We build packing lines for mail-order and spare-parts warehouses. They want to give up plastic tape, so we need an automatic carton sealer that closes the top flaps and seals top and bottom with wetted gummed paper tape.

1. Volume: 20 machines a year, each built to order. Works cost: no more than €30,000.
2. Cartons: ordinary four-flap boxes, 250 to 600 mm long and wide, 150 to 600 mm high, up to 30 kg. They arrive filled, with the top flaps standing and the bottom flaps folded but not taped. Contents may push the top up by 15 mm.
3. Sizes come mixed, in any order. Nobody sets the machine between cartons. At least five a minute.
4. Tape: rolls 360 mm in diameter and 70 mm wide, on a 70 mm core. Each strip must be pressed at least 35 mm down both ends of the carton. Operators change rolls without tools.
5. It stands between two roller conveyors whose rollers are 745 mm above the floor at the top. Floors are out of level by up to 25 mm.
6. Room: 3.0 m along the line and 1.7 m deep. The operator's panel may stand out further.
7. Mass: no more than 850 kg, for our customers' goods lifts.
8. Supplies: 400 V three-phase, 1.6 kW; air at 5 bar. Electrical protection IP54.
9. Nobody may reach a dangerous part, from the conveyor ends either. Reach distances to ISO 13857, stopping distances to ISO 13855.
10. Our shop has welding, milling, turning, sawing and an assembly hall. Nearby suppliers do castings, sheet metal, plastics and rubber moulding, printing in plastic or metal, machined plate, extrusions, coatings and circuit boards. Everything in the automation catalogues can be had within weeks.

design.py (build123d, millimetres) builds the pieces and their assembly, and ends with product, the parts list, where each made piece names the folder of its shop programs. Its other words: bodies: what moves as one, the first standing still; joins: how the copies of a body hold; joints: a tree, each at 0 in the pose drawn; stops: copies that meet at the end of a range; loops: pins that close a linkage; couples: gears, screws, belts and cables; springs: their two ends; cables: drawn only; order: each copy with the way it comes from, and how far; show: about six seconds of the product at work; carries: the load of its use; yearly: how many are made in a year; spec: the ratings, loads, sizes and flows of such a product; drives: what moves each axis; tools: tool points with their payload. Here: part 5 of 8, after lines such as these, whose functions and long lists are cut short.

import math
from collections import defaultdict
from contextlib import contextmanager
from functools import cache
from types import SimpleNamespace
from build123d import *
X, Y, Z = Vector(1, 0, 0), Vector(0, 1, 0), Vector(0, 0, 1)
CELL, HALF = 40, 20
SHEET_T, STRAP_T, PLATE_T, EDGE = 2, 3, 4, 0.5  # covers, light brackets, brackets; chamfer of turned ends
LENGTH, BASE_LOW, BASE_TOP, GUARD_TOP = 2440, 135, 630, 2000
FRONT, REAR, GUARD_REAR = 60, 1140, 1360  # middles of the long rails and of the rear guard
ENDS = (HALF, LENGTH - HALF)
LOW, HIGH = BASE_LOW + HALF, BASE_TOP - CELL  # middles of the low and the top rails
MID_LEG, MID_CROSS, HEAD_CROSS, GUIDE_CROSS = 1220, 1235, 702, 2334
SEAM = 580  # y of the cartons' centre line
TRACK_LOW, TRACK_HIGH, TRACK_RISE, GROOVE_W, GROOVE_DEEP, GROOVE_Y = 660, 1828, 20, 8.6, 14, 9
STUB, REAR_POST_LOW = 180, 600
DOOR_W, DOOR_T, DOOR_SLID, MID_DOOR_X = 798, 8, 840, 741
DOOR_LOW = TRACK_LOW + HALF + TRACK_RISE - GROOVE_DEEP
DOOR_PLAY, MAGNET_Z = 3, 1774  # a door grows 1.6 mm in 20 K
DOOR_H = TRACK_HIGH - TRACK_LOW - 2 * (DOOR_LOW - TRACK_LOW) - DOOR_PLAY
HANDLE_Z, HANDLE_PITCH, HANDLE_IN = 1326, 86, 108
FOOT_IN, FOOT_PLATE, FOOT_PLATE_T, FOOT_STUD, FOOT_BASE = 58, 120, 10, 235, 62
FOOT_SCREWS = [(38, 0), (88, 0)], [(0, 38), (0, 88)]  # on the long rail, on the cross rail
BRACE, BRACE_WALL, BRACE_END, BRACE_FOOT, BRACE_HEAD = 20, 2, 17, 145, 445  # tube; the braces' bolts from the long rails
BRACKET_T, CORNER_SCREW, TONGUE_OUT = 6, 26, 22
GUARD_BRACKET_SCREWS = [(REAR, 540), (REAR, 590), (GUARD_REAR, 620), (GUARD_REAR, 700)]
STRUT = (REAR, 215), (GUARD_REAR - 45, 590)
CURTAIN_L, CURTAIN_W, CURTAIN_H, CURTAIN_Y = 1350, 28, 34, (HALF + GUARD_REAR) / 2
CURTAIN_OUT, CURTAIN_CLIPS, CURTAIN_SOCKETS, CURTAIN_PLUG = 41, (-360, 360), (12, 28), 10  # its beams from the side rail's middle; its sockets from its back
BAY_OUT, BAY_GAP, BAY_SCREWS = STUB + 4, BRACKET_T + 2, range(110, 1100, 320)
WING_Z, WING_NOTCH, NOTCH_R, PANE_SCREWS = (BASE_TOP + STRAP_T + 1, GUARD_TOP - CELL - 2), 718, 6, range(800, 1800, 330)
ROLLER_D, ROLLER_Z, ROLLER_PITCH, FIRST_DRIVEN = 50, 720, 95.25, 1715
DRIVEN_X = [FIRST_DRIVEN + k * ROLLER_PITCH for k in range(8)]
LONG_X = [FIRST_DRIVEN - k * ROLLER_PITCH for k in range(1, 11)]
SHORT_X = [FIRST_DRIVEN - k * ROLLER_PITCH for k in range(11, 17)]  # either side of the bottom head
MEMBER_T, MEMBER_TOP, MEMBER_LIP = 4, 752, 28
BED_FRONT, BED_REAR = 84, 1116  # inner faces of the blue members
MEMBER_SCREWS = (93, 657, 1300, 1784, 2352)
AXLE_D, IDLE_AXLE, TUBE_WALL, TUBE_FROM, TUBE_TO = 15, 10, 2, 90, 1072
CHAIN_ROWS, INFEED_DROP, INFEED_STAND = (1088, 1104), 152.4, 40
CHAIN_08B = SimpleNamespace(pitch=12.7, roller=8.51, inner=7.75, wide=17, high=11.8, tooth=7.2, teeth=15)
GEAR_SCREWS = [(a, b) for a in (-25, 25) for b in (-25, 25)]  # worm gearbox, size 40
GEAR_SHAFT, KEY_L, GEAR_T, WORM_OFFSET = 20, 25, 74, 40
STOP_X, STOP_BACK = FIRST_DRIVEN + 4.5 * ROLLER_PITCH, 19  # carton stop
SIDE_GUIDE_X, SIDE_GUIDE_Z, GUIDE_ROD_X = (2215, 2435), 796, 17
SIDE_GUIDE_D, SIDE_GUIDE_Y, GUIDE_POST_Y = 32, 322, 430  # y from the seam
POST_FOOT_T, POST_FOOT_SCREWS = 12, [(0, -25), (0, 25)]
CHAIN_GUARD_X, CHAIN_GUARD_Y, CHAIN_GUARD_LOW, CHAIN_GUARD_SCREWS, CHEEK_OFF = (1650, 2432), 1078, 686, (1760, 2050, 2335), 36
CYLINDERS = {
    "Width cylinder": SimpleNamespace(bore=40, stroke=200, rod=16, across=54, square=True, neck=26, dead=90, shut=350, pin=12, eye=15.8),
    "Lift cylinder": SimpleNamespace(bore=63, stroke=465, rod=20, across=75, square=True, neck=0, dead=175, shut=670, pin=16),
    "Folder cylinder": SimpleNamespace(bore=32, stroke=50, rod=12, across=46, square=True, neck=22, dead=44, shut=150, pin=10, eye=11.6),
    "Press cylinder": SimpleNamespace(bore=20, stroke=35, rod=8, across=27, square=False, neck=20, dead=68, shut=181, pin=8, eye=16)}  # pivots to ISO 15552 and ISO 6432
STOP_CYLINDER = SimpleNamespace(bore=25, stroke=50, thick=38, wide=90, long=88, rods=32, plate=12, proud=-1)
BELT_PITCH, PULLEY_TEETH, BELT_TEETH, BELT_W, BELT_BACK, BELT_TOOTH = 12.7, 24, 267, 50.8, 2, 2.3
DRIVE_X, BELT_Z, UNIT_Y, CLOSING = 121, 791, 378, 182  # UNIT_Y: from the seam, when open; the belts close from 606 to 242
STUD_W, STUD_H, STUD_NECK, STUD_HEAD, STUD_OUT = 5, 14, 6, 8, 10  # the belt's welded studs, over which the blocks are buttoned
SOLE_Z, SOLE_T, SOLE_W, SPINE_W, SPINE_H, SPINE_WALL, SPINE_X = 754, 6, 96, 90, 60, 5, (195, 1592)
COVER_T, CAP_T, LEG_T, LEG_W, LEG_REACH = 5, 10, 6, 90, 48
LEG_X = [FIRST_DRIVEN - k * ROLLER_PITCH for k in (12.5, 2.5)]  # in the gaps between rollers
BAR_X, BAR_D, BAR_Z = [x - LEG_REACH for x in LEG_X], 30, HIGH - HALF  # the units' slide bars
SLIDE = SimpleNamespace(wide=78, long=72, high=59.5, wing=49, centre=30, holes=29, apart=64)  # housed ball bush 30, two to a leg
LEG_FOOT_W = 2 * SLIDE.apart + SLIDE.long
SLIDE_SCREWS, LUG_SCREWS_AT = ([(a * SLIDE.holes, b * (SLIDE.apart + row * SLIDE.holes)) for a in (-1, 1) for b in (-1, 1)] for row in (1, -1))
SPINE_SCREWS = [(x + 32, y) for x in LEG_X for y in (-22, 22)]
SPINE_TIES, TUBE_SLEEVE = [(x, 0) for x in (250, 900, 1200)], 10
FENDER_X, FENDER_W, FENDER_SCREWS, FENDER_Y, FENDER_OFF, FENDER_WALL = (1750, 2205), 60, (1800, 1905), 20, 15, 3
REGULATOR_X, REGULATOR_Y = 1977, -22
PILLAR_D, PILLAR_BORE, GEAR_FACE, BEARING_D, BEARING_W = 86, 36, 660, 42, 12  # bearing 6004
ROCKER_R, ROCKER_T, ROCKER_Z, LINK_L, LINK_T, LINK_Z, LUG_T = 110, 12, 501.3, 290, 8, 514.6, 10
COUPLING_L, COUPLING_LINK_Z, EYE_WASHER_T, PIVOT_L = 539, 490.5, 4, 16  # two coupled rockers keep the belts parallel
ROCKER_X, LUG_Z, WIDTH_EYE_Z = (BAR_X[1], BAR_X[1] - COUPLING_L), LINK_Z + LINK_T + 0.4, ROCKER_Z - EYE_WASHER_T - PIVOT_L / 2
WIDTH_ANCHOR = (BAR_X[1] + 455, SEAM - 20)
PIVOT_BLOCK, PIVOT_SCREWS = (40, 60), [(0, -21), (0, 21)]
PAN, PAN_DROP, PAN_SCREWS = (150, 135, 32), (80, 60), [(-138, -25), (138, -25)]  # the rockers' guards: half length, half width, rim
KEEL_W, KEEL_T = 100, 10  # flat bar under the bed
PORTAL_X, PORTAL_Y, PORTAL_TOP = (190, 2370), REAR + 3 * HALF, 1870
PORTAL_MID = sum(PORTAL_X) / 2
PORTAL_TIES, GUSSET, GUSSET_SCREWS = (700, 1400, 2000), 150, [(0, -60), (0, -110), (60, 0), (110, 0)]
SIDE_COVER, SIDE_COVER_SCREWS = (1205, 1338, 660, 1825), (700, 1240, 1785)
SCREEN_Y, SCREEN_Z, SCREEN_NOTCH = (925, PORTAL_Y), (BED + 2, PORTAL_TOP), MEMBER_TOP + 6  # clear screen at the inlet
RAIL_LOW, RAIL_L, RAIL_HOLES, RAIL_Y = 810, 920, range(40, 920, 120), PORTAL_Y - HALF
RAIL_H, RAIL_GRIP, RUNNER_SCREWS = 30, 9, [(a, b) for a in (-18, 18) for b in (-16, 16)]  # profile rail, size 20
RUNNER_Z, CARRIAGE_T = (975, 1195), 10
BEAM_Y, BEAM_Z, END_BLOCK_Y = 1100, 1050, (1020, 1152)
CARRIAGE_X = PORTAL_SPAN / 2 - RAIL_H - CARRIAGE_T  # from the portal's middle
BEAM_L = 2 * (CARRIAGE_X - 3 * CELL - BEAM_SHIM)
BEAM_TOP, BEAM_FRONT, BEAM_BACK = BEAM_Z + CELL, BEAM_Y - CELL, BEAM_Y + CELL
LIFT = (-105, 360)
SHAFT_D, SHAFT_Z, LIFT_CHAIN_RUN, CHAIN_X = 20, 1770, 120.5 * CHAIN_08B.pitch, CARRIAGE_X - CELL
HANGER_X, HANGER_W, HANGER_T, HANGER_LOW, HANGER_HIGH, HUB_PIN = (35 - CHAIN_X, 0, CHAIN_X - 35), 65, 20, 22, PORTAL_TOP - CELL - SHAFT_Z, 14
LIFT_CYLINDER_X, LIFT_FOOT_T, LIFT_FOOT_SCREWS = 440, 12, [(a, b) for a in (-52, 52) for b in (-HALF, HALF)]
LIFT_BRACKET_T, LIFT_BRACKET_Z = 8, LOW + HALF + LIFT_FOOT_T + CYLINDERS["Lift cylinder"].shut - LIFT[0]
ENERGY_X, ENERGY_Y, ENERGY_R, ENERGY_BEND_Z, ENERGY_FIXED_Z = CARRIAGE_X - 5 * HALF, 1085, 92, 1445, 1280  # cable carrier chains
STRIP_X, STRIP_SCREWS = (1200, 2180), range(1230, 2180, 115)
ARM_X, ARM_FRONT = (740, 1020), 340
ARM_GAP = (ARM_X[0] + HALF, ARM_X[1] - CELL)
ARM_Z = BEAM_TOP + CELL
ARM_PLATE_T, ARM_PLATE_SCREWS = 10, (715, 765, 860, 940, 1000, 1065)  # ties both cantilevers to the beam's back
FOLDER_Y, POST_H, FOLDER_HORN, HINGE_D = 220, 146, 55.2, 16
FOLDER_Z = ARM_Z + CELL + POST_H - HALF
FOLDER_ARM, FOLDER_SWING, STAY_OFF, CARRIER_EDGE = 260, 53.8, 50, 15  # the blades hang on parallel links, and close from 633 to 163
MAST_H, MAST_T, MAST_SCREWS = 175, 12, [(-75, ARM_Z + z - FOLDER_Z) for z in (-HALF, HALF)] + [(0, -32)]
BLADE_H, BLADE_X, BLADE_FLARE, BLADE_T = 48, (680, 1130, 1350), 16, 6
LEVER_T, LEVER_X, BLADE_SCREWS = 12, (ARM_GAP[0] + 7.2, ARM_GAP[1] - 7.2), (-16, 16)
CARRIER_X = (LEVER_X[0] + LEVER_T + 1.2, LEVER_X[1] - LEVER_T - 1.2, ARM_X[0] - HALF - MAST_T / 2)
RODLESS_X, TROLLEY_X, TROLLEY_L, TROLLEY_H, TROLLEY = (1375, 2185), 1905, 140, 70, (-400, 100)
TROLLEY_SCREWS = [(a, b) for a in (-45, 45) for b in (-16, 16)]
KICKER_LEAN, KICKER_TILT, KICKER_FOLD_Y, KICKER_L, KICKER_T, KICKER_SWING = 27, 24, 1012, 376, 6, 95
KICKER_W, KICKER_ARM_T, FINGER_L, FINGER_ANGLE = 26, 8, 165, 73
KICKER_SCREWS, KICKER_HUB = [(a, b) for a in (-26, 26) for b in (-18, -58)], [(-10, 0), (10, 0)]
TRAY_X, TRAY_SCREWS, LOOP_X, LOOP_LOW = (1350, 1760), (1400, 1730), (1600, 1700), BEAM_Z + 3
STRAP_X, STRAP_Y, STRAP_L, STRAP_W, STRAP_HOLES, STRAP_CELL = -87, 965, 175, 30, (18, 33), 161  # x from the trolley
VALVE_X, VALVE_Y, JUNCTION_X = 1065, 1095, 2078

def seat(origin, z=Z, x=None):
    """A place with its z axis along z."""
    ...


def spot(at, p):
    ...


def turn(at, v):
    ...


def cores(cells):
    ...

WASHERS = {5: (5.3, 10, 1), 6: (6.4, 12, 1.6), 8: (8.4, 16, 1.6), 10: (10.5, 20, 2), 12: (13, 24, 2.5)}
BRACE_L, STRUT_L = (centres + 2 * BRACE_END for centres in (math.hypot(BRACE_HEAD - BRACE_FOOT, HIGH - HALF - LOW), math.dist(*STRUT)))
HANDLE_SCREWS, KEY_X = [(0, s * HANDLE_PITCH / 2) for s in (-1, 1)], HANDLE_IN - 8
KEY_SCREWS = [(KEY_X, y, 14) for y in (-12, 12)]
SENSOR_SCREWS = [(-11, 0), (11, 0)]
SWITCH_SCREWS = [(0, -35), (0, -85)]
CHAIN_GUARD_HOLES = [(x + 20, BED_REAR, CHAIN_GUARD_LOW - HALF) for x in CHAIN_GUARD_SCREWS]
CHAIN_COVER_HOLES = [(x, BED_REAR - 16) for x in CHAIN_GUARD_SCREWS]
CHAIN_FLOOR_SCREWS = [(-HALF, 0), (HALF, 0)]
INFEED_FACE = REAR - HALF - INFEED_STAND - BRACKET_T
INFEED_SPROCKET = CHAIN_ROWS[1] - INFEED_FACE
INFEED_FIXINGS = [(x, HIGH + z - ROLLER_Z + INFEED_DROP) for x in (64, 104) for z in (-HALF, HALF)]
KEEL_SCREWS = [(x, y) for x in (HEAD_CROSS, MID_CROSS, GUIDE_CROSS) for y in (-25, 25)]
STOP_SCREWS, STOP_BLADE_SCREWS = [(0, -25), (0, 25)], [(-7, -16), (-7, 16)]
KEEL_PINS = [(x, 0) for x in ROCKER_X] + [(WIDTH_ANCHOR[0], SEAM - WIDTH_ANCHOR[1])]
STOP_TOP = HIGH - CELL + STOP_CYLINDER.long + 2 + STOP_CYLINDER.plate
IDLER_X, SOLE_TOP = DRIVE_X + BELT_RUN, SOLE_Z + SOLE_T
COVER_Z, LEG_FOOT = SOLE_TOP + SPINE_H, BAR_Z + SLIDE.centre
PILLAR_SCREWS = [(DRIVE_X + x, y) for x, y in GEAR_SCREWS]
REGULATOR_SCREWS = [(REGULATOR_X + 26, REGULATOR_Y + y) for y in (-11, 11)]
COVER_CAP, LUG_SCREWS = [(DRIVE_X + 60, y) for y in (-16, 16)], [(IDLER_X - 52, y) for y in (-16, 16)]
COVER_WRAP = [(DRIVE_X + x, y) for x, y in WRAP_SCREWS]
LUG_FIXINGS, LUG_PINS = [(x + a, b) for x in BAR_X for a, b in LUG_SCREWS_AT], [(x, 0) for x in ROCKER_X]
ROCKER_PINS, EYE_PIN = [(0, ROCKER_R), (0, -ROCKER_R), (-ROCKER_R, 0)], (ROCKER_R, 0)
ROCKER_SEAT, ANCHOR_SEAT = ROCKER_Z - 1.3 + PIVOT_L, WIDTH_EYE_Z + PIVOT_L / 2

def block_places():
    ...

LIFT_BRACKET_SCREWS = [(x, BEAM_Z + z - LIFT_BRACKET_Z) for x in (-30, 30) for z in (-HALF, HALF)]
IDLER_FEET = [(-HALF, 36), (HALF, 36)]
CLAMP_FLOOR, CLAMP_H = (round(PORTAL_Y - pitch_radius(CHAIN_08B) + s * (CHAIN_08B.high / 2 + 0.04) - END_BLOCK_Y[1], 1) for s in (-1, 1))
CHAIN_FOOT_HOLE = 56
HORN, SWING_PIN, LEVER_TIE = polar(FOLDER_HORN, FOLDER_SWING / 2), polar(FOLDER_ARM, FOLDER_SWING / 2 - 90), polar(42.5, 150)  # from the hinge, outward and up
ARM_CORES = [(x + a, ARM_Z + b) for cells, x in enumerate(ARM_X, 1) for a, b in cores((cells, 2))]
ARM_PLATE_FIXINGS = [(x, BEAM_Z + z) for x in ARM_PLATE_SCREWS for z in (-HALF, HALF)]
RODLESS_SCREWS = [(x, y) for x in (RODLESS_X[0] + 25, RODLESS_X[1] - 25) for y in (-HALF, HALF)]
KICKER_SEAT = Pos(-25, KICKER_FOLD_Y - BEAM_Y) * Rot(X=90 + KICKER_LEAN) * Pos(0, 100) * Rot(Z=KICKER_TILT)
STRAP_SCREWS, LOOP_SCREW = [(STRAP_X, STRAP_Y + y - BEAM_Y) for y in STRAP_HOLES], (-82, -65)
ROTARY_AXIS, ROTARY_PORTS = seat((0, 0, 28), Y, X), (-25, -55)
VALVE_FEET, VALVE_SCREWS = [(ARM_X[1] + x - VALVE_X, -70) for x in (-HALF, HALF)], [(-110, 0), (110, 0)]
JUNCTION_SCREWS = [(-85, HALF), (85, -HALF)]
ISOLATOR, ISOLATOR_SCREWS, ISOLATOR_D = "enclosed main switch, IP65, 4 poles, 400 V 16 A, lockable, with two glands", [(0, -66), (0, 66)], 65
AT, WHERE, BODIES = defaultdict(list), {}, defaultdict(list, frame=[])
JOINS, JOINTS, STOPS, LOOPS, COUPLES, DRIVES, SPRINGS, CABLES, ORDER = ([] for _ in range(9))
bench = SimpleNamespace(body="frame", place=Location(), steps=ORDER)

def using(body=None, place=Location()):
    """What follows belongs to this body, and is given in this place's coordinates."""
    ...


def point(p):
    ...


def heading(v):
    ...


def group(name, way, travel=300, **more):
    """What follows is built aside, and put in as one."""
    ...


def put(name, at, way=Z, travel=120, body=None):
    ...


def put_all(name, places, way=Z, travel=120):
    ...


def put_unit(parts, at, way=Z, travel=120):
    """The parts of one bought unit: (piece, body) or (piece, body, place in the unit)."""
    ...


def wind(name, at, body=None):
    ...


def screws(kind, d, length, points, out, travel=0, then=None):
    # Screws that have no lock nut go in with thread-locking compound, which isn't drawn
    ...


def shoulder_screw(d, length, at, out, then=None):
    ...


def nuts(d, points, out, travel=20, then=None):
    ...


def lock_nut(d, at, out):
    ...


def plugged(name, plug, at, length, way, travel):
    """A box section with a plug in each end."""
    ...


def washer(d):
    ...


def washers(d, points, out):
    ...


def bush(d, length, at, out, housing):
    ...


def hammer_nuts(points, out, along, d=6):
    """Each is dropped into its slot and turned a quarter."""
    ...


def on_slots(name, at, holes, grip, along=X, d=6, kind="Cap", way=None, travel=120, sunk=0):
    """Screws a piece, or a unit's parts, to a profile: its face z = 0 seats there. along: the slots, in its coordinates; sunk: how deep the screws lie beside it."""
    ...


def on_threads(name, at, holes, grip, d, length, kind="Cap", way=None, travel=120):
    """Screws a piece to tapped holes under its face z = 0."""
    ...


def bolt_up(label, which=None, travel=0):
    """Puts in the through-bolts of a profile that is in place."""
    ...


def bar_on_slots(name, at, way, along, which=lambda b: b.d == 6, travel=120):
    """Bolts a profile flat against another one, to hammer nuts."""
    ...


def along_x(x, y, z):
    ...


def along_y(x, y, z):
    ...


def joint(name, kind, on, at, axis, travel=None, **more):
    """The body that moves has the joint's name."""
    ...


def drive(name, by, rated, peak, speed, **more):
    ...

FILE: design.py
def stop(name, at, *between):
    STOPS.append({"joint": name, "at": at, "between": list(between)})


def swinging_cylinder(kind, name, on, anchor, eye, axis, works, way, travel=120, ports=1):
    """Puts an air cylinder between a pin of the body on and a pin of the body that it works."""
    c, line = CYLINDERS[kind], Vector(eye) - Vector(anchor)
    out = line.length - c.shut
    parts = put_unit([(kind + " barrel", name + " barrel"), (kind + " rod", name + " rod", Pos(0, 0, out))], seat(anchor, line.normalized(), axis * ports), way, travel)
    joint(name + " barrel", "hinge", on, anchor, axis, (-25, 25))
    joint(name + " rod", "slide", name + " barrel", anchor, line.normalized(), (-out, c.stroke - out))
    LOOPS.append({"between": [name + " rod", works], "at": point(eye), "axis": heading(axis)})
    return parts


def cylinder_axis(name, on, at, axis, travel, cylinder, newtons, speed, **more):
    """A slide that one cylinder drives and stops."""
    joint(name, "slide", on, at, axis, travel)
    drive(name, cylinder, newtons, round(newtons * 1.2), speed, **more)
    for end in travel:
        stop(name, end, *cylinder[::-1])


def cable(d, finish, *way, radius=None):
    """A cable or hose along these corners, which it rounds. A body's name among them says what carries the next ones."""
    body, corners = bench.body, []
    for item in way:
        if isinstance(item, str):
            body = item
        else:
            corners.append((body, Vector(item)))
    runs = [b - a for (_, a), (_, b) in zip(corners, corners[1:])]
    through = [[corners[0][0], point(corners[0][1]), heading(runs[0].normalized())]]
    for k, ((body, p), a, b) in enumerate(zip(corners[1:], runs, runs[1:])):
        lead = min((radius or 5 * d) * math.tan(math.radians(a.get_angle(b)) / 2), a.length * (0.49 if k else 0.95), b.length * (0.49 if k < len(runs) - 2 else 0.95))
        through += [[body, point(p + s * lead * run.normalized()), heading(run.normalized())] for s, run in ((-1, a), (1, b))]
    CABLES.append({"d": d, "finish": finish, "through": through + [[corners[-1][0], point(corners[-1][1]), heading(runs[-1].normalized())]]})


def stop_collar(side, from_seam):
    with using(place=seat((BAR_X[1], SEAM + side * from_seam, BAR_Z), Y * side, X * -side)):
        collar = put("Stop collar", Location(), Z, 460)
        screws("Set", 6, 8, [(0, BAR_D / 2 + 8, 8)], Y)
    return collar


def build_base():
    lows = put_all("Low rail", [along_x(CELL, y, LOW) for y in (FRONT, REAR)])
    put_all("Mid leg", [Pos(MID_LEG, y, LOW + HALF) for y in (FRONT, REAR)])
    rails = [put("Front top rail", along_x(CELL, FRONT, HIGH))]
    put_all("Top cross rail", [along_y(x, FRONT + HALF, HIGH) for x in (HEAD_CROSS, MID_CROSS)])
    for x in BAR_X:
        with group(f"width bar at {x:.0f}", Z):
            put("Width bar", along_y(x, FRONT + HALF, BAR_Z))
            for side, body in UNITS:
                closed = x == BAR_X[1] and stop_collar(side, UNIT_Y - CLOSING - LEG_FOOT_W / 2 - 16)
                inner, outer = (put("Slide block", seat((x, SEAM + side * (UNIT_Y + s * SLIDE.apart), LEG_FOOT), -Z), Y * side, 260, body) for s in (-1, 1))
                if closed:
                    stop(body, CLOSING, inner, closed)
                    stop(body, 0, outer, stop_collar(side, UNIT_Y + LEG_FOOT_W / 2))
    rails.append(put("Rear top rail", along_x(CELL, REAR, HIGH), Y))
    for rail in lows + rails:
        bolt_up(rail, lambda b: b.z != GUIDE_CROSS - CELL)
    for x, out in zip(ENDS, (-X, X)):
        legs = [put("Left leg" if (x < MID_LEG) == (y == FRONT) else "Right leg", Pos(x, y, BASE_LOW) * Rot(Z=180 * (y == REAR)), out) for y in (FRONT, REAR)]
        put("Top cross rail", along_y(x, FRONT + HALF, HIGH), out)
        for leg in legs:
            bolt_up(leg)
    for x, inward in ((ENDS[0], 1), (MID_CROSS, -1), (ENDS[1], -1)):
        put("Low cross rail", along_y(x, FRONT + HALF, LOW), -Z, 60)
        for y, back in ((FRONT, 1), (REAR, -1)):
            at = seat((x, y, BASE_LOW), -Z, X * inward if back == -inward else Y * back)
            on_slots("Foot plate", at, sum(FOOT_SCREWS, []), FOOT_PLATE_T, [X, X, Y, Y], travel=30)
            foot = Vector(x + inward * FOOT_IN, y + back * FOOT_IN)
            put_unit([("Foot base", None), ("Foot stud", None)], Pos(foot), -Z, 130)
            nuts(16, [foot + Z * BASE_LOW], Z, 120)
            ends = [Vector(x + inward * HALF, y + back * inset, z) for inset, z in ((BRACE_FOOT, LOW), (BRACE_HEAD, HIGH - HALF))]
            hammer_nuts(ends, X * inward, Y)
            plugged("Brace", "Brace plug", seat(ends[0] + X * inward * BRACE / 2, ends[1] - ends[0], X * inward) * Pos(Z=-BRACE_END), BRACE_L, X * inward, 40)
            screws("Cap", 6, 12, [p + X * inward * BRACE_WALL for p in ends], X * inward, 40)
    put("Top cross rail", along_y(GUIDE_CROSS, FRONT + HALF, HIGH))
    for rail in rails:
        bolt_up(rail, lambda b: b.z == GUIDE_CROSS - CELL)


def rocker_angle(from_seam):
    return math.degrees(math.acos((from_seam ** 2 + ROCKER_R ** 2 - LINK_L ** 2) / (2 * from_seam * ROCKER_R)))


def build_rocker(name, x, prefix):
    """A rocker, whose two links move the belt units equally. Gives its pins."""
    centre, top = Vector(x, SEAM), ROCKER_Z + ROCKER_T
    turned_by = Pos(centre) * Rot(Z=-rocker_angle(UNIT_Y))
    pins = [spot(turned_by, p) for p in ROCKER_PINS + [EYE_PIN]]
    with group(name + " and links", -Z, 60):
        with using(name):
            rocker = put("Rocker", Pos(Z=ROCKER_Z) * turned_by)
            bush(12, 7, centre + Z * ROCKER_Z, -Z, rocker)
            bush(12, 7, centre + Z * top, Z, rocker)
        joint(name, "hinge", "frame", centre + Z * ROCKER_Z, -Z, (0, rocker_angle(UNIT_Y - CLOSING) - rocker_angle(UNIT_Y)))
        for (side, body), pin in zip(UNITS, (pins[1], pins[0])):
            lug, link = centre + Y * side * UNIT_Y, prefix + body.replace("unit", "link")
            bushed_link("Width link", link, pin + Z * LINK_Z, lug + Z * LINK_Z, Z)
            with using(name):
                shoulder_screw(10, 10, pin + Z * top, Z)
            joint(link, "hinge", name, pin + Z * LINK_Z, Z, (-10, 130))
            LOOPS.append({"between": [link, body], "at": point(lug + Z * LINK_Z), "axis": heading(Z)})
    shoulder_screw(12, PIVOT_L, centre + Z * ROCKER_SEAT, -Z)
    for side, body in UNITS:
        with using(body):
            shoulder_screw(10, 10, centre + Y * side * UNIT_Y + Z * LUG_Z, -Z)
    return pins


def bushed_link(piece, body, start, end, way):
    with using(body), group(body, way, 60):
        link = put(piece, seat(start, Z, end - start))
        for eye in (start, end):
            bush(10, 9, eye, -Z, link)


def build_width_drive():
    """One cylinder turns two coupled rockers, which draw each belt unit in at two places."""
    with using(place=KEEL):
        hammer_nuts([(*p, 0) for p in KEEL_SCREWS], Z, Y)
        with group("keel", Z, 60):
            put("Keel", Location())
            for name, (x, y) in zip(("Rocker block", "Rocker block", "Anchor block"), KEEL_PINS):
                put(name, Pos(x, y, KEEL_T), Z, 20)
                screws("Button", 8, 25, [(x + a, y + b, 0) for a, b in PIVOT_SCREWS], -Z)
        screws("Cap", 6, 20, [(*p, KEEL_T) for p in KEEL_SCREWS], Z, 100)
    for side, body in UNITS:
        with using(body, Pos(Y=SEAM + side * UNIT_Y)):
            for x, leg_x in zip(BAR_X, LEG_X):
                put("Unit leg", Pos(leg_x, 0, LEG_FOOT))
                screws("Cap", 8, 16, [(x + a, b, LEG_FOOT + LEG_T) for a, b in SLIDE_SCREWS], Z)
            put_all("Lug spacer", [Pos(*p, LUG_Z + LUG_T) for p in LUG_FIXINGS], -Z, 30)
            put("Lug plate", Pos(Z=LUG_Z), -Z, 40)
            screws("Cap", 6, 80, [(*p, LEG_FOOT + LEG_T) for p in LUG_FIXINGS], Z)
            joint(body, "slide", "frame", (BAR_X[1], 0, BAR_Z), Y * -side, (0, CLOSING))
    rockers = "rocker", "second rocker"
    pins, second = (build_rocker(*place) for place in zip(rockers, ROCKER_X, ("", "second ")))
    for name, pin in zip(rockers, (pins[2], second[2])):
        put(washer(10), seat(pin + Z * ROCKER_Z, -Z), -Z, 15, name)
    bushed_link("Coupling link", "coupling link", pins[2] + Z * COUPLING_LINK_Z, second[2] + Z * COUPLING_LINK_Z, -Z)
    for name, pin in zip(rockers, (pins[2], second[2])):
        with using(name):
            shoulder_screw(10, 12, pin + Z * ROCKER_Z, -Z)
    joint("coupling link", "hinge", "rocker", pins[2] + Z * COUPLING_LINK_Z, Z, (-5, 115))
    LOOPS.append({"between": ["coupling link", rockers[1]], "at": point(second[2] + Z * COUPLING_LINK_Z), "axis": heading(Z)})
    anchor = Vector(WIDTH_ANCHOR)
    put("Eye washer", Pos(pins[3] + Z * ANCHOR_SEAT), -Z, 20, "rocker")
    cylinder = swinging_cylinder("Width cylinder", "width", "frame", anchor + Z * WIDTH_EYE_Z, pins[3] + Z * WIDTH_EYE_Z, Z, "rocker", -Z, 60)
    shoulder_screw(12, PIVOT_L, anchor + Z * ANCHOR_SEAT, -Z)
    with using("rocker"):
        shoulder_screw(12, PIVOT_L, pins[3] + Z * ANCHOR_SEAT, -Z)
    drive("front unit", cylinder, 500, 620, 200)
    for x, drop, posts in zip(ROCKER_X, PAN_DROP, ("Long pan post", "Short pan post")):
        with using(place=KEEL * Pos(x, 0, KEEL_T)):
            put_all(posts, [Pos(p) for p in PAN_SCREWS], Z, 20)
            on_threads("Rocker pan", Pos(Z=drop), PAN_SCREWS, SHEET_T, 6, drop + 10, travel=60)

    # The carton stop rises between two rollers
    foot = Vector(STOP_X, SEAM, HIGH - CELL)
    cylinder = put_unit([("Stop cylinder", None), ("Stop slide", "carton stop")], Pos(foot))
    screws("Cap", 6, 20, [foot + Vector(x, y, -KEEL_T) for x, y in STOP_SCREWS], -Z)
    with using("carton stop"):
        put("Stop blade", Pos(STOP_X + STOP_BACK, SEAM, STOP_TOP) * Rot(Z=90))
        screws("Cap", 6, 12, [(STOP_X + x, SEAM + y, STOP_TOP + 4) for x, y in STOP_BLADE_SCREWS], Z)
    cylinder_axis("carton stop", "frame", foot, Z, (0, STOP_CYLINDER.stroke), cylinder, 240, 200)


def build_infeed_drive():
    for s in (-1, 1):
        on_slots("Chain cheek", seat((FIRST_DRIVEN + s * CHEEK_OFF, REAR - HALF, HIGH + HALF), -Y, Z * s), [(0, HALF)], SHEET_T, Y, kind="Button", travel=30)
    face = seat((FIRST_DRIVEN, INFEED_FACE, ROLLER_Z - INFEED_DROP), Y, -X)
    with using(place=face):
        hammer_nuts([(*p, BRACKET_T + INFEED_STAND) for p in INFEED_FIXINGS], -Z, X)
        put_all("Long spacer", [Pos(*p, BRACKET_T) for p in INFEED_FIXINGS], -Z, 20)
        put("Infeed plate", Location(), -Z, 40)
        screws("Cap", 6, 55, [(*p, 0) for p in INFEED_FIXINGS], -Z)
    face *= Rot(Z=180)
    with group("infeed gearmotor", -Y, 100):
        parts = put_unit([("Infeed gearmotor", None), ("Infeed shaft", "infeed")], face)
        with using("infeed", face * Pos(Z=INFEED_SPROCKET)):
            put("Key", Pos(Z=-11 - KEY_L / 2), X, 20)
            sprocket = put("Infeed sprocket", Location(), Z, 40)
            screws("Set", 5, 6, [(0, -16, -17)], -Y)
    with using(place=face):
        screws("Cap", 6, 80, [(*p, -GEAR_T) for p in GEAR_SCREWS], -Z)
        joint("infeed", "hinge", "frame", (0, 0, 0), -Z)
    drive("infeed", parts, 10, 18, 840)
    return sprocket

def build_bed(sprocket):
    under_leg = SHORT_X[1]  # these two rollers go in endways, before the members
    for kind, y, way in (("Front short", BED_FRONT, Y), ("Rear short", BED_REAR, -Y)):
        idle(kind, Vector(under_leg, y, ROLLER_Z), way, [way * -450])
    hammer_nuts([(x, REAR, BASE_TOP) for x in MEMBER_SCREWS], Z, X)
    put("Rear member", Location(), Y, 100)
    screws("Button", 6, 12, [(x, REAR, BASE_TOP + MEMBER_T) for x in MEMBER_SCREWS], Z)
    put("Chain guard", Location(), [-Y * 36, Z * 120])
    screws("Button", 6, 12, [Vector(p) + Y * MEMBER_T for p in CHAIN_GUARD_HOLES], Y)
    nuts(6, [Vector(p) - Y * SHEET_T for p in CHAIN_GUARD_HOLES], -Y)
    driver = "infeed"
    for k, x in enumerate(DRIVEN_X):
        body = f"driven roller {k + 1}"
        with using(place=along_y(x, 0, ROLLER_Z)), group(body, [-Z * 50, Y * 80]):
            tube = put("Roller tube", Pos(Z=TUBE_FROM), body=body)
            front = put_unit([("Cartridge shell", body, Pos(Z=TUBE_FROM - 2)), ("Cartridge ring", None, Pos(Z=BED_FRONT))], Location(), -Z, 40)
            head = put_unit([("Sprocket head", body, Rot(Z=90)), ("Sprocket head ring", None, Pos(Z=-20))], Pos(Z=TUBE_TO), Z, 40)
            put("Roller axle", Pos(Z=BED_FRONT), Z, 1100)
        JOINS.extend([[front[0], tube, "crimp"], [head[0], tube, "crimp"]])
        screws("Hex", 8, 16, [(x, BED_REAR + MEMBER_T, ROLLER_Z)], Y)
        row = seat((x, CHAIN_ROWS[1 - k % 2], ROLLER_Z), Y, -X if k else -Z)
        joint(body, "hinge", "frame", (x, SEAM, ROLLER_Z), -Y)
        COUPLES.append({"follows": body, "drive": driver, "between": [head[0], sprocket], "belt": wind("Roller chain" if k else "Infeed chain", row)})
        driver, sprocket = body, head[0]
    on_slots("Chain floor", seat((FIRST_DRIVEN, REAR, HIGH - CELL), -Z), CHAIN_FLOOR_SCREWS, SHEET_T, kind="Button", travel=30)
    put("Chain cover", Location())
    screws("Button", 4, 6, [(*p, MEMBER_TOP + SHEET_T) for p in CHAIN_COVER_HOLES], Z)
    hammer_nuts([(x, CELL, HIGH + HALF) for x in MEMBER_SCREWS], -Y, X)
    put("Front member", Location(), -Y, 100)
    screws("Button", 6, 12, [(x, CELL - MEMBER_T, HIGH + HALF) for x in MEMBER_SCREWS], -Y)
    screws("Hex", 8, 16, [(x, BED_FRONT - MEMBER_T, ROLLER_Z) for x in DRIVEN_X], -Y)
    for kind, xs, y, way in (("Long", LONG_X, BED_FRONT, Y), ("Front short", SHORT_X, BED_FRONT, Y), ("Rear short", SHORT_X, BED_REAR, -Y)):
        for x in (x for x in xs if x != under_leg):
            idle(kind, Vector(x, y, ROLLER_Z), way, [X * 30] * (0 < x - LEG_X[1] < ROLLER_PITCH) + [Z * 80])
    for y, out in ((BED_FRONT - MEMBER_T, -Y), (BED_REAR + MEMBER_T, Y)):
        screws("Button", 6, 16, [(x, y, ROLLER_Z) for x in LONG_X + SHORT_X], out)
    for side in (-1, 1):
        with using(place=Pos(GUIDE_CROSS, SEAM + side * GUIDE_POST_Y, SIDE_GUIDE_Z)):
            on_slots("Post foot", Pos(Z=BASE_TOP - SIDE_GUIDE_Z), POST_FOOT_SCREWS, POST_FOOT_T, Y)
            post = put("Guide post", Pos(Z=BASE_TOP - SIDE_GUIDE_Z + POST_FOOT_T - 11.5))
            clamp = put("Cross clamp", Location(), Z, 60)
            with group(f"side guide {side + 1}", Y * -side, 150):
                put("Side guide", seat((SIDE_GUIDE_X[0] - GUIDE_CROSS, side * (SIDE_GUIDE_Y - GUIDE_POST_Y), 0), X, Z * side))
                rod = put("Guide rod", seat((GUIDE_ROD_X, side * (SIDE_GUIDE_Y - GUIDE_POST_Y - 2.5), 0), Y * side), Y * side, 30)
            JOINS.extend([[clamp, post, "clamp"], [clamp, rod, "clamp"]])


def idle(kind, start, way, path):
    body = f"{kind.lower()} roller at {start.X:.0f}"
    put_unit([(kind + " roller", body), (kind + " axle", None)], seat(start, way), path)
    joint(body, "hinge", "frame", start + way * 100, -Y)


def build_belt_unit(side, body):
    name, high = body.replace("unit", "belt"), COVER_Z + COVER_T
    with using(body, Pos(Y=SEAM + side * UNIT_Y)):
        with group(body + " sole", Z):
            pillar = put("Pillar", Pos(DRIVE_X, 0, GEAR_FACE))
            rings = put_unit([("Bearing outer ring", None), ("Bearing inner ring", name)], Pos(DRIVE_X, 0, SOLE_Z - 12), Z, 20)
            put("Sole", Pos(Z=SOLE_Z))
            screws("Flat", 6, 20, [(*p, SOLE_TOP) for p in PILLAR_SCREWS], Z)
        motor = put_unit([("Belt gearmotor", None), ("Belt shaft", name)], Pos(DRIVE_X, 0, GEAR_FACE), [-Z * 300, Y * side * 500])
        screws("Cap", 6, 90, [(*p, GEAR_FACE - GEAR_T) for p in PILLAR_SCREWS], -Z)
        put("Pulley spacer", Pos(DRIVE_X, 0, SOLE_Z), Z, 100, name)
        put("Key", Pos(DRIVE_X, 0, BELT_Z - KEY_L / 2), X, 20, name)
        pulley = put("Drive pulley", Pos(DRIVE_X, 0, BELT_Z), Z, 100, name)
        idler = put_unit([("Idler pulley", name + " idler"), ("Idler sleeve", None, Pos(Z=SOLE_TOP - BELT_Z))], Pos(IDLER_X, 0, BELT_Z) * Rot(Z=180 / PULLEY_TEETH))
        put("Spine", along_x(SPINE_X[0], 0, SOLE_TOP + SPINE_H / 2))
        put_all("Tube sleeve", [Pos(*p, SOLE_TOP) for p in SPINE_SCREWS + SPINE_TIES], Z, 70)
        with using(place=Pos(DRIVE_X, 0, BELT_Z)):
            belt, facing = wind("Toothed belt", Location()), defaultdict(list)
            for at in block_places():
                facing[tuple(heading(turn(at, Y)))].append(at)
            for out, blocks in facing.items():
                JOINS.extend([label, belt, "snap"] for label in put_all("Grip block", blocks, [Vector(out) * (STUD_OUT + 2), Z * 80]))
        put("Belt cover", Pos(Z=COVER_Z), Z, 40)
        screws("Cap", 6, 80, [(*p, high) for p in SPINE_SCREWS], Z)
        screws("Cap", 5, 70, [(*p, high) for p in SPINE_TIES], Z)
        with group(body + " cap", Z, 40):
            bush(20, CAP_T + 1, (DRIVE_X, 0, high + CAP_T), Z, put("Shaft cap", Pos(DRIVE_X, 0, high)))
        screws("Cap", 5, 16, [(*p, high + CAP_T) for p in COVER_CAP], Z)
        put("Front pulley guard" if side < 0 else "Rear pulley guard", Pos(DRIVE_X, 0, high), Z, 100)
        washers(5, [(*p, high + STRAP_T) for p in COVER_WRAP], Z)
        screws("Button", 5, 8, [(*p, high + STRAP_T + WASHERS[5][2]) for p in COVER_WRAP], Z)
        on_threads("Tension lug", Pos(LUG_SCREWS[0][0], 0, high), [(0, y) for _, y in LUG_SCREWS], CAP_T, 5, 16, travel=30)
        put("Tension block", Pos(IDLER_X, 0, high), Z, 30)
        screws("Hex", 12, 100, [(IDLER_X, 0, high + CAP_T)], Z)
        washers(12, [(IDLER_X, 0, SOLE_Z)], -Z)
        lock_nut(12, (IDLER_X, 0, SOLE_Z - WASHERS[12][2]), -Z)
        screws("Cap", 6, 50, [(IDLER_X - 72, 0, high + CAP_T / 2)], -X)  # pushes the idler back
        plugged("Fender", "Fender plug", seat((FENDER_X[0], -side * (FENDER_Y + FENDER_OFF), SOLE_TOP + FENDER_W / 2), X, Y * -side), FENDER_X[1] - FENDER_X[0], Z, 120)
        put_all("Tube sleeve", [Pos(x, -side * FENDER_Y, SOLE_TOP) for x in FENDER_SCREWS], Z, 70)
        washers(6, [(x, -side * FENDER_Y, SOLE_TOP + FENDER_W) for x in FENDER_SCREWS], Z)
        screws("Button", 6, 70, [(x, -side * FENDER_Y, SOLE_TOP + FENDER_W + WASHERS[6][2]) for x in FENDER_SCREWS], Z)
        if side < 0:
            put("Regulator", Pos(REGULATOR_X, REGULATOR_Y, SOLE_TOP))
            screws("Cap", 5, 10, [(*p, SOLE_TOP + 5) for p in REGULATOR_SCREWS], Z)
            put("Gauge", seat((REGULATOR_X, REGULATOR_Y - 18, SOLE_TOP + 28), -Y), -Y, 15)
        joint(name, "hinge", body, (DRIVE_X, 0, BELT_Z), Z * -side)
        joint(name + " idler", "hinge", body, (IDLER_X, 0, BELT_Z), Z * -side)
    JOINS.extend([[rings[0], pillar, "press"], [rings[1], motor[1], "press"]])
    COUPLES.append({"follows": name + " idler", "drive": name, "between": [idler[0], pulley], "belt": belt})
    drive(name, motor, 32, 55, 467, brake=True)


def hang_door(name, body, x, y, mirrored=False):
    """The door's left edge is at x. A mirrored door has its handle at the right; a door without a handle carries a magnet."""
    at = seat((x + DOOR_W, y - DOOR_T / 2, DOOR_LOW), Y, -X) if mirrored else seat((x, y + DOOR_T / 2, DOOR_LOW), -Y, X)
    out = Y * math.copysign(1, y - (HALF if y < SEAM else GUARD_REAR))  # away from the other groove
    with using(body), group(body, Z, 1400):
        door = put(name, at)
        stuck = put_all("Door glide", [Pos(x + u, y - DOOR_T / 2, DOOR_LOW + DOOR_H) for u in (60, DOOR_W - 60)], Z, 10).copy()
        if name == "Plain door":
            stuck += put_all("Door pad", [at * Pos(DOOR_W, z) for z in (30, DOOR_H - 30)], X, 30)
        if name in ("Handle door", "Rear door"):
            with using(place=seat(Vector(spot(at, (HANDLE_IN, 0)).X, y, HANDLE_Z) + out * DOOR_T / 2, out, X if mirrored else -X)):
                put("Handle plate", Location(), Z, 30)
                put("Switch key", Location(), X, 20)
                screws("Button", 4, 10, [Vector(p) + X * SHEET_T for p in KEY_SCREWS], X)
                nuts(4, [Vector(p) - X * SHEET_T for p in KEY_SCREWS], -X)
                put("Door handle", Pos(Z=2), Z, 30)
                screws("Button", 6, 20, [(*p, -DOOR_T) for p in HANDLE_SCREWS], -Z)
        else:
            stuck += put_all("Door magnet", [seat(Vector(x + DOOR_W / 2, y, MAGNET_Z) + out * DOOR_T / 2, out)], out, 10)
    JOINS.extend([label, door, "glue"] for label in stuck)
    return door


def build_guard():
    def frame(y, posts, doors):
        put("Door track", along_x(CELL, y, TRACK_LOW))
        labels = [hang_door(*door) for door in doors]
        put("Door track", seat((CELL, y, TRACK_HIGH), X, -Y), Z, 200)
        for post in posts:
            bolt_up(post, lambda b: abs(b.side.X) > 0.5 and b.z + WHERE[post].position.Z < TRACK_HIGH + 1)
        left, right, middle = ((door[1], door[2], label) for door, label in zip(doors, labels))
        end = LENGTH - CELL - DOOR_W
        for (body, x, label), limits, after in ((right, (left[1] + DOOR_W, end), None), (middle, (CELL, end - (y == HALF)), None), (left, (CELL, end - DOOR_W), {right[0]: end - right[1]})):
            joint(body, "slide", "frame", (x, y, DOOR_LOW), X, [v - x for v in limits], **({"after": after} if after else {}))

    front = [bar_on_slots(name, Pos(x, HALF, BASE_LOW), -Y, Z) for name, x in zip(("Front left post", "Front right post"), ENDS)]
    bar_on_slots("Mid post", Pos(MID_LEG, HALF, BASE_LOW), -Y, Z)
    frame(HALF, front, [("Handle door", "left door", CELL + 2, HALF - GROOVE_Y), ("Handle door", "right door", DOOR_SLID + 2, HALF - GROOVE_Y, True), ("Plain door", "middle door", MID_DOOR_X, HALF + GROOVE_Y)])
    rear = [put(name, Pos(x, GUARD_REAR, REAR_POST_LOW), Y) for name, x in zip(("Rear left post", "Rear right post"), ENDS)]
    frame(GUARD_REAR, rear, [("Rear panel", "left panel", CELL + 2, GUARD_REAR + GROOVE_Y), ("Rear door", "right panel", LENGTH - CELL - 2 - DOOR_W, GUARD_REAR + GROOVE_Y, True), ("Rear panel", "middle panel", (LENGTH - DOOR_W) / 2, GUARD_REAR - GROOVE_Y)])
    for face, out in ((0, -X), (LENGTH, X)):
        holes, ends = [[Vector(face, *p) for p in points] for points in (GUARD_BRACKET_SCREWS, STRUT)]
        hammer_nuts(holes + ends[:1], out, Z)
        put("Guard bracket", seat((min(face, face + out.X * BRACKET_T), REAR, HIGH), X, Y), out, 30)
        screws("Cap", 6, 16, [p + out * BRACKET_T for p in holes], out)
        put("Strut spacer", seat(ends[0], out), out, 20)
        plugged("Guard strut", "Brace plug", seat(ends[0] + out * (BRACKET_T + BRACE / 2), ends[1] - ends[0], out) * Pos(Z=-BRACE_END), STRUT_L, out, 30)
        for end, length in zip(ends, (16, 8)):
            screws("Cap", 6, length, [end + out * (BRACKET_T + BRACE_WALL)], out, 40)
    top = GUARD_TOP - HALF
    stubs = put_all("Guard stub", [seat((-STUB, y, top), X, way) for y, way in ((HALF, Y), (GUARD_REAR, -Y))], -X)
    put_all("Side rail", [along_y(x, CELL, top) for x in (HALF - STUB, ENDS[1])])
    for label in front + rear:
        bolt_up(label, lambda b: b.z + WHERE[label].position.Z == top)
    for label in stubs:
        bolt_up(label)
    for x in ENDS[1:]:
        corner_bracket(seat((x, GUARD_REAR - HALF, GUARD_TOP - CELL), -Y, -X))
    for x, y, out in ((ENDS[0], 0, -Y), (ENDS[1], 0, -Y), (ENDS[1], GUARD_REAR + HALF, Y)):
        on_slots([("Switch body", None), ("Switch head", None)], seat((x, y, HANDLE_Z), out, X if y == 0 else -X), SWITCH_SCREWS, 30, Y, 5, way=X * (1 if x > MID_LEG else -1), travel=60)
    for x, y, out in MAGNET_SWITCHES:
        on_slots("Magnet switch", seat((x, y + out * HALF, TRACK_HIGH), Y * out, X * -out), SENSOR_SCREWS, 12, X, 5, travel=30)
    on_slots([("Switch box", None), ("Main switch", None, Pos(Z=ISOLATOR_D))], ISOLATOR_SEAT, ISOLATOR_SCREWS, 4, Y, 5, travel=40, sunk=ISOLATOR_D + 10)
    on_slots("Door catch", seat((HALF, 0, 1485), -Y), [(0, 0)], 5, Y, kind="Button", travel=20)
    on_slots("Track clip", seat((1640, 0, TRACK_LOW), -Y), [(0, 0)], 5, X, kind="Button", travel=20)


def screw_pane(name, at, slot, out, way):
    """Screws a pane to the upright slot at this x and y. The screws go in dry, on wide washers."""
    points = [Vector(*slot, z) for z in PANE_SCREWS]
    hammer_nuts(points, out, Z)
    put(name, at, way)
    put_all("Penny washer", [seat(p + out * DOOR_T, out) for p in points], out, 15)
    screws("Button", 6, 20, [p + out * (DOOR_T + 2) for p in points], out)


def curtain_seats(rail, out, low):
    """The places of the emitter, under the cartons' way, and of the receiver, beside the side rail."""
    x = rail + out.X * CURTAIN_OUT
    return seat((x, CURTAIN_Y, low), Z, -out), seat((x, CURTAIN_Y, GUARD_TOP + STRAP_T), -Z, -out)


def close_ends():
    """The beams stand upright, so that a carton mutes only its own width. The outlet's pass beyond the reel and the brush."""
    on_slots("Bay floor", Pos(Z=BASE_TOP), [(ENDS[0], y) for y in BAY_SCREWS], STRAP_T, Y, kind="Button", way=[Z * 5, -X * 60])
    for face, out in ((CELL, Y), (GUARD_REAR - HALF, -Y)):
        screw_pane("Bay wing", seat((-BAY_OUT, max(face, face + out.Y * DOOR_T), WING_Z[0]), -Y), (ENDS[0], face), out, [out * 4, -X * 250])
    for rail, out, low in CURTAINS:
        emitter, receiver = curtain_seats(rail, out, low)
        clips = [Vector(rail, CURTAIN_Y + y) for y in CURTAIN_CLIPS]
        on_floor = low > BASE_TOP
        if not on_floor:
            hammer_nuts([p + Z * low for p in clips], Z, Y)
        put("Curtain emitter", emitter, [Z * 5, out * 80])
        screws("Button", 6, 14 if on_floor else 12, [p + Z * (low + STRAP_T) for p in clips], Z, then=out * 70 + Z * 140)
        if on_floor:
            nuts(6, [p + Z * BASE_TOP for p in clips], -Z)
        hammer_nuts([p + Z * GUARD_TOP for p in clips], Z, Y)
        put("Curtain receiver", receiver, Z, 60)
        screws("Button", 6, 12, [p + Z * (GUARD_TOP + STRAP_T) for p in clips], Z)
    face = PORTAL_X[1] + HALF
    screw_pane("Lift screen", seat((face, SCREEN_Y[0], SCREEN_Z[0]), X, Y), (face, RAIL_Y), X, X)


def corner_bracket(at):
    """Its z = 0 face lies on a profile that runs along its y, its y = 0 face on one that runs along its z."""
    with using(place=at):
        hammer_nuts([(0, CORNER_SCREW, 0)], Z, Y)
        hammer_nuts([(0, 0, CORNER_SCREW)], Y, Z)
        put("Corner bracket", Location(), Y + Z, 30)
        screws("Button", 6, 16, [(0, CORNER_SCREW, 6)], Z)
        screws("Button", 6, 16, [(0, 6, CORNER_SCREW)], Y)


# The panels that have no tongue switch are watched where they stand when shut
MAGNET_SWITCHES = (MID_LEG, HALF, 1), (MID_LEG, GUARD_REAR, -1), (CELL + 2 + DOOR_W / 2, GUARD_REAR, 1)
CURTAINS = (HALF - STUB, -X, BASE_TOP + STRAP_T), (ENDS[1], X, BASE_TOP)  # the side rail's x, the way out, the emitter's seat
UNITS = (-1, "front unit"), (1, "rear unit")


def build_portal():
    bar_on_slots("Portal bottom rail", along_x(PORTAL_X[0] + HALF, PORTAL_Y, LOW), Y, X)
    posts = [bar_on_slots(name + " portal post", Pos(x, PORTAL_Y, BASE_LOW), Y, X) for name, x in zip(("Left", "Right"), PORTAL_X)]
    put("Portal top rail", along_x(PORTAL_X[0] + HALF, PORTAL_Y, PORTAL_TOP - HALF))
    for post, x, inward in zip(posts, PORTAL_X, (1, -1)):
        bolt_up(post, lambda b: b.d == 8)
        face = seat((x + inward * HALF, RAIL_Y, 0), X * inward, Z)
        on_slots("Lift rail", face * Pos(RAIL_LOW, 0), [(h, 0) for h in RAIL_HOLES], RAIL_GRIP, X, 5, travel=40)
        for z in RUNNER_Z:
            put("Runner", face * Pos(z, 0), [Z * (RAIL_LOW + RAIL_L + 42 - z), X * inward * 60], body="lift")
        on_slots("Gusset", seat((x, PORTAL_Y - CELL, PORTAL_TOP - HALF), -Y, X if inward > 0 else -Z), GUSSET_SCREWS, 4, [Y, Y, X, X], kind="Button", travel=30)
        cover = [(x - inward * HALF, PORTAL_Y + HALF, z) for z in SIDE_COVER_SCREWS]
        hammer_nuts(cover, X * -inward, Z)
        put("Side cover", seat((x - inward * (HALF + STRAP_T / 2) - STRAP_T / 2, 0, 0), X, Y), X * -inward, 20)
        screws("Button", 6, 12, [Vector(p) - X * inward * STRAP_T for p in cover], X * -inward)
    foot = Pos(LIFT_CYLINDER_X, PORTAL_Y, LOW + HALF)
    parts = [("Lift cylinder barrel", None, Pos(Z=LIFT_FOOT_T)), ("Lift cylinder rod", "lift", Pos(Z=LIFT_FOOT_T - LIFT[0]))]
    cylinder = on_slots(parts, foot, LIFT_FOOT_SCREWS, LIFT_FOOT_T, X, way=Y)
    cylinder_axis("lift", "frame", (PORTAL_MID, RAIL_Y, BEAM_Z), Z, LIFT, cylinder, 1550, 200, brake=True)


def build_beam():
    with using("lift"):
        with group("beam", -Y, 300):
            put("Beam", along_x(PORTAL_MID - BEAM_L / 2, BEAM_Y, BEAM_Z))
            for s, plate_name in ((-1, "Yellow carriage plate"), (1, "Carriage plate")):
                put("Beam shim", seat((PORTAL_MID + s * BEAM_L / 2, BEAM_Y, BEAM_Z), X * s), X * s)
                put("Narrow end block", along_y(PORTAL_MID + s * ENERGY_X, END_BLOCK_Y[0], BEAM_Z), X * s)
                put("Wide end block", along_y(PORTAL_MID + s * CHAIN_X, END_BLOCK_Y[0], BEAM_Z), X * s)
                put(plate_name, seat((PORTAL_MID + s * (CARRIAGE_X + CARRIAGE_T / 2) - CARRIAGE_T / 2, RAIL_Y, 0), X, Z), X * s)
                screws("Cap", 8, 150, [(PORTAL_MID + s * (CARRIAGE_X + CARRIAGE_T), BEAM_Y + y, BEAM_Z + z) for y, z in cores((2, 2))], X * s)
        for s in (-1, 1):
            screws("Cap", 5, 16, [(PORTAL_MID + s * CARRIAGE_X, RAIL_Y + b, z + a) for z in RUNNER_Z for a, b in RUNNER_SCREWS], X * -s)
        with using(place=Pos(LIFT_CYLINDER_X, BEAM_BACK, LIFT_BRACKET_Z)):
            hammer_nuts([(x, 0, z) for x, z in LIFT_BRACKET_SCREWS], Y, X)
            put("Lift bracket", Location(), Z, 60)
            screws("Cap", 6, 16, [(x, 8, z) for x, z in LIFT_BRACKET_SCREWS], Y)
            put("Rod nut", Pos(0, PORTAL_Y - BEAM_BACK, LIFT_BRACKET_T), Z, 40)
        on_slots("Beam strip", seat((0, BEAM_FRONT, BEAM_Z - HALF), -Y), [(x, 0) for x in STRIP_SCREWS], 2, kind="Button", travel=20)
        on_slots("Junction box", seat((JUNCTION_X, BEAM_Y, BEAM_Z - CELL), -Z), JUNCTION_SCREWS, 4, travel=40, sunk=110)

    # A shaft and two chains keep the beam level
    hangers = [(PORTAL_MID + x, PORTAL_Y + y, PORTAL_TOP - CELL) for x in HANGER_X for y in (-HALF, HALF)]
    hammer_nuts(hangers, -Z, X)
    with using(place=along_x(PORTAL_MID, PORTAL_Y, SHAFT_Z)), group("lift shaft", [-Z * 20, -Y * 120]):
        shaft = put("Lift shaft", Location(), body="lift shaft")
        for x in sorted(HANGER_X, key=abs):
            out = Z if x > 0 else -Z
            with group(f"hanger at {x:.0f}", out, CHAIN_X + 60):
                bush(20, 20, Z * x + out * HANGER_T / 2, out, put("Hanger", Pos(Z=x - HANGER_T / 2)))
        sprockets = []
        for s in (-1, 1):
            with using("lift shaft", seat(Z * s * CHAIN_X, Z * -s, X)):
                sprockets.append(put("Lift sprocket", Location(), -Z, 50))
                JOINS.append([put("Spring pin", seat((0, -20, HUB_PIN), Y), -Y, 45), shaft, "press"])
    screws("Cap", 6, 90, [Vector(p) - Z * (HANGER_HIGH + HANGER_LOW) for p in hangers], -Z)
    joint("lift shaft", "hinge", "frame", (PORTAL_MID, PORTAL_Y, SHAFT_Z), -X)
    for s, sprocket, name in zip((-1, 1), sprockets, ("left idler", "right idler")):
        x, inward = PORTAL_MID + s * CHAIN_X, X * -s
        centre = Vector(x, PORTAL_Y, SHAFT_Z - LIFT_CHAIN_RUN)
        on_slots("Idler bracket", seat((x - s * 12, PORTAL_Y, LOW + HALF), Z, Y * s), IDLER_FEET, BRACKET_T, Y, travel=40)
        idler = put_unit([("Chain idler", name), ("Chain idler ring", None, Pos(Z=-12))], seat(centre, X, -Y), Y, 80)
        screws("Hex", 12, 50, [centre + inward * (12 + BRACKET_T)], inward)
        joint(name, "hinge", "frame", centre, -X)
        with using("lift", seat((x, END_BLOCK_Y[1], BEAM_Z), Y, X)):
            clamp = put("Chain clamp", Location(), Z, 60)
        chain = wind("Lift chain", seat((x, PORTAL_Y, SHAFT_Z), X, -Z))
        put("Idler guard", seat(centre - inward * 12, -inward, Y * s), [inward * -48, Y * 120])
        lock_nut(12, centre - inward * (12 + SHEET_T), -inward)
        with using("lift", seat((x, END_BLOCK_Y[1], BEAM_Z), Y, X)):
            put("Clamp cap", Pos(Z=CLAMP_H), [Z * 5, X * -s * 70])
            screws("Cap", 8, 45, [(*p, CLAMP_H + BRACKET_T) for p in cores((2, 2))], Z)
        COUPLES.append({"follows": name, "drive": "lift shaft", "between": [idler[0], sprocket], "belt": chain})
        if s < 0:
            COUPLES.append({"follows": "lift shaft", "drive": "lift", "ratio": 360 / CHAIN_08B.teeth / CHAIN_08B.pitch, "between": [sprocket, clamp], "belt": chain})
        post, x = PORTAL_X[s > 0], PORTAL_MID + s * ENERGY_X
        on_slots("Chain arm", seat((post, PORTAL_Y + CELL, ENERGY_FIXED_Z), Y, inward), [(0, -HALF), (0, HALF)], BRACKET_T, Y, travel=30)
        on_threads("Chain end", seat((x, PORTAL_Y + CELL + BRACKET_T, ENERGY_FIXED_Z), Y, -X), [(0, 0)], 3, 6, 10, "Button", travel=30)
        with using("lift", Pos(x, ENERGY_Y - 21, BEAM_Z + 3 * HALF) * Rot(Z=180)):
            on_slots("Chain foot", Location(), [(0, 25)], 4, Y, kind="Button", travel=30)
            on_threads("Chain end", seat((0, 0, CHAIN_FOOT_HOLE), -Y), [(0, 0)], 3, 6, 14, "Button", travel=30)
            nuts(6, [(0, PLATE_T, CHAIN_FOOT_HOLE)], Y)


def on_folder(side, x, out=0, up=0):
    """A point so far outward and up from a side folder's hinge."""
    return Vector(x, SEAM + side * (FOLDER_Y + out), FOLDER_Z + up)


def upright(side, x, thick, *place):
    """Stands a plate across the flow, its middle at x."""
    return seat(on_folder(side, x - side * thick / 2, *place), X * side, Y * side)


def build_side_folder(side, name):
    """Two levers hang on a shaft between posts on the cantilevers. The blade hangs on the rod that joins them."""
    blade = name + " blade"
    with group(name, Z, 180):
        put("Hinge shaft", seat(on_folder(side, ARM_GAP[0]), X))
        put("Swing rod", seat(on_folder(side, LEVER_X[0] + LEVER_T / 2, *SWING_PIN), X), body=name)
        for x, carrier_x, out in zip(LEVER_X, CARRIER_X, (-X, X)):
            for piece, body, at, place in (("Blade carrier", blade, carrier_x, SWING_PIN), ("Folder lever", name, x, ())):
                with using(body), group(f"{body} at {x:.0f}", out, 40):
                    bush(HINGE_D, LEVER_T + 1, on_folder(side, at, *place) + out * LEVER_T / 2, out, put(piece, upright(side, at, LEVER_T, *place)))
    with using(name):  # a second rod keeps the levers square
        put("Swing rod", seat(on_folder(side, LEVER_X[0] + LEVER_T / 2, *LEVER_TIE), X), Z, 60)
        for x, out in zip(LEVER_X, (-X, X)):
            screws("Cap", 8, 25, [on_folder(side, x, *p) + out * LEVER_T / 2 for p in (SWING_PIN, LEVER_TIE)], out)
    for x, outward in ((ARM_GAP[0] - HALF, 0), (ARM_GAP[1] + HALF, 180)):
        bolt_up(put("Hinge post", Pos(on_folder(side, x, 0, HALF - POST_H)) * Rot(Z=outward), X * (1 if outward else -1), 30))
    with using(blade):
        face = SWING_PIN[0] - CARRIER_EDGE - BLADE_T
        put("Folder blade", seat(on_folder(side, 0, face, SWING_PIN[1]), Z * side, X), Y * -side, 20)
        put("Blade carrier", upright(side, CARRIER_X[2], LEVER_T, *SWING_PIN), Y * side, 20)
        screws("Button", 5, 16, [on_folder(side, x, face, SWING_PIN[1] + v) for x in CARRIER_X for v in BLADE_SCREWS], Y * -side)
    joint(name, "hinge", "lift", on_folder(side, ARM_GAP[0]), X * -side, (0, FOLDER_SWING))
    joint(blade, "hinge", name, on_folder(side, CARRIER_X[0], *SWING_PIN), X * side, (0, FOLDER_SWING))


def drive_side_folder(side, name):
    face, eye_x, stay = ARM_X[0] - HALF, LEVER_X[0] + LEVER_T / 2, name + " stay"
    hammer_nuts([on_folder(side, face, *p) for p in MAST_SCREWS], -X, [Y, Y, Z])
    put("Mast", upright(side, face - MAST_T / 2, MAST_T), -X, 20)
    screws("Cap", 6, 20, [on_folder(side, face - MAST_T, *p) for p in MAST_SCREWS], -X)
    put("Mast pin", seat(on_folder(side, face, HORN[0], MAST_H), X), X, 30)
    screws("Cap", 8, 25, [on_folder(side, face - MAST_T, HORN[0], MAST_H)], -X)
    top, low = (on_folder(side, face - MAST_T, STAY_OFF + out, up) for out, up in ((0, 0), SWING_PIN))
    with using(stay), group(stay, -X, 20):
        link = put("Folder stay", seat(top - X * 1.3, -X, low - top))
        for eye in (top, low):
            bush(10, 9, eye - X * 1.3, X, link)
    shoulder_screw(10, 10, top, -X)
    with using(name + " blade"):
        shoulder_screw(10, 10, low, -X)
    joint(stay, "hinge", "lift", top - X * 5, X * -side, (0, FOLDER_SWING))
    LOOPS.append({"between": [stay, name + " blade"], "at": point(low - X * 5), "axis": heading(X)})
    cylinder = swinging_cylinder("Folder cylinder", name, "lift", on_folder(side, eye_x + 6, HORN[0], MAST_H), on_folder(side, eye_x + 6, *HORN), X, name, X, 40, -side)
    shoulder_screw(10, 12, on_folder(side, eye_x, HORN[0], MAST_H), X)
    with using(name):
        shoulder_screw(10, 12, on_folder(side, eye_x, *HORN), X)
    drive(name, cylinder, 16.5, 21, 140)

def build_folders():
    with using("lift"):
        arms = [bar_on_slots(name, along_y(x, ARM_FRONT, ARM_Z), Z, X) for name, x in zip(("Head arm", "Folder arm"), ARM_X)]
        with using(place=seat((0, BEAM_BACK + ARM_PLATE_T, 0), -Y)):
            hammer_nuts([(*p, ARM_PLATE_T) for p in ARM_PLATE_FIXINGS], -Z, X)
            put("Arm plate", Location(), -Z, 30)
            screws("Cap", 6, 20, [(*p, 0) for p in ARM_PLATE_FIXINGS], -Z)
            screws("Cap", 8, 25, [(*p, 0) for p in ARM_CORES], -Z)
        put("Arm tie", along_x(ARM_GAP[0], SEAM, ARM_Z))
        for folder in FOLDERS:
            build_side_folder(*folder)
        for arm in arms:
            bolt_up(arm, lambda b: b.d == 8, 200)
        for folder in FOLDERS:
            drive_side_folder(*folder)
        with using(place=Pos(VALVE_X, VALVE_Y, ARM_Z + CELL)):
            on_slots("Valve plate", Location(), VALVE_FEET, BRACKET_T, Y, travel=30)
            on_threads("Valve island", Pos(Z=BRACKET_T), VALVE_SCREWS, 6, 5, 12)

        # The rear flap folder rides along the beam
        middle = sum(TRAY_X) / 2
        hammer_nuts([(x, BEAM_FRONT, BEAM_Z + HALF) for x in TRAY_SCREWS], -Y, X)
        put("Chain tray", Pos(middle, BEAM_FRONT, BEAM_Z) * Rot(Z=180), -Y, 40)
        screws("Button", 6, 12, [(x, BEAM_FRONT - 3, BEAM_Z + HALF) for x in TRAY_SCREWS], -Y)
        rodless = on_slots([("Rodless barrel", None), ("Rodless trolley", "carriage", Pos(TROLLEY_X, 0))], Pos(0, BEAM_Y, BEAM_TOP), RODLESS_SCREWS, 22)
    cylinder_axis("carriage", "lift", (TROLLEY_X, BEAM_Y, BEAM_TOP + 46), X, TROLLEY, rodless, 240, 500)
    with using("carriage", Pos(TROLLEY_X, BEAM_Y, BEAM_TOP + TROLLEY_H)):
        on_threads("Kicker bracket", Location(), TROLLEY_SCREWS, KICKER_T, 6, 16)
        with using(place=KICKER_SEAT):
            rotary = put_unit([("Rotary housing", None), ("Rotary table", "rear folder", ROTARY_AXIS)], Location(), Z, 60)
            screws("Cap", 6, 16, [(*p, -KICKER_T) for p in KICKER_SCREWS], -Z)
            with using("rear folder", ROTARY_AXIS):
                on_threads("Kicker arm", Pos(Z=11), KICKER_HUB, KICKER_ARM_T, 5, 16, travel=30)
                joint("rear folder", "hinge", "carriage", (0, 0, 0), -Z, (0, KICKER_SWING))
        drive("rear folder", rotary, 8.4, 10, 300)
        for z, up in ((0, -1), (KICKER_T, 1)):
            with using(place=seat((STRAP_X, STRAP_Y - BEAM_Y, z), Z * up, X * up)):
                put("Sensor strap", Location(), [Z * 5, -Y * 120])
                on_threads("Photocell", seat((0, 0, STRAP_CELL), -Y, -X * up), [(0, 0)], 3, 6, 14, "Button", travel=30)
                nuts(6, [(0, PLATE_T, STRAP_CELL)], Y)
        screws("Cap", 5, 20, [(*p, KICKER_T + PLATE_T) for p in STRAP_SCREWS], Z)
        nuts(5, [(*p, -PLATE_T) for p in STRAP_SCREWS], -Z, then=X * -60)
        on_threads("Small chain end", Pos(*LOOP_SCREW, KICKER_T) * Rot(Z=90), [(0, 0)], 3, 5, 8, "Button", travel=30)
    with using("lift"):
        on_threads("Small chain end", Pos(LOOP_X[1] + 15, BEAM_Y + LOOP_SCREW[1], LOOP_LOW) * Rot(Z=90), [(0, 0)], 3, 5, 12, "Button", travel=30)
        nuts(5, [(LOOP_X[1] + 15, BEAM_Y + LOOP_SCREW[1], BEAM_Z)], -Z)


def across_head(y, x, z):
    """A place in the head with its z along the head's y."""
    return seat((x, y, z), Y, X)
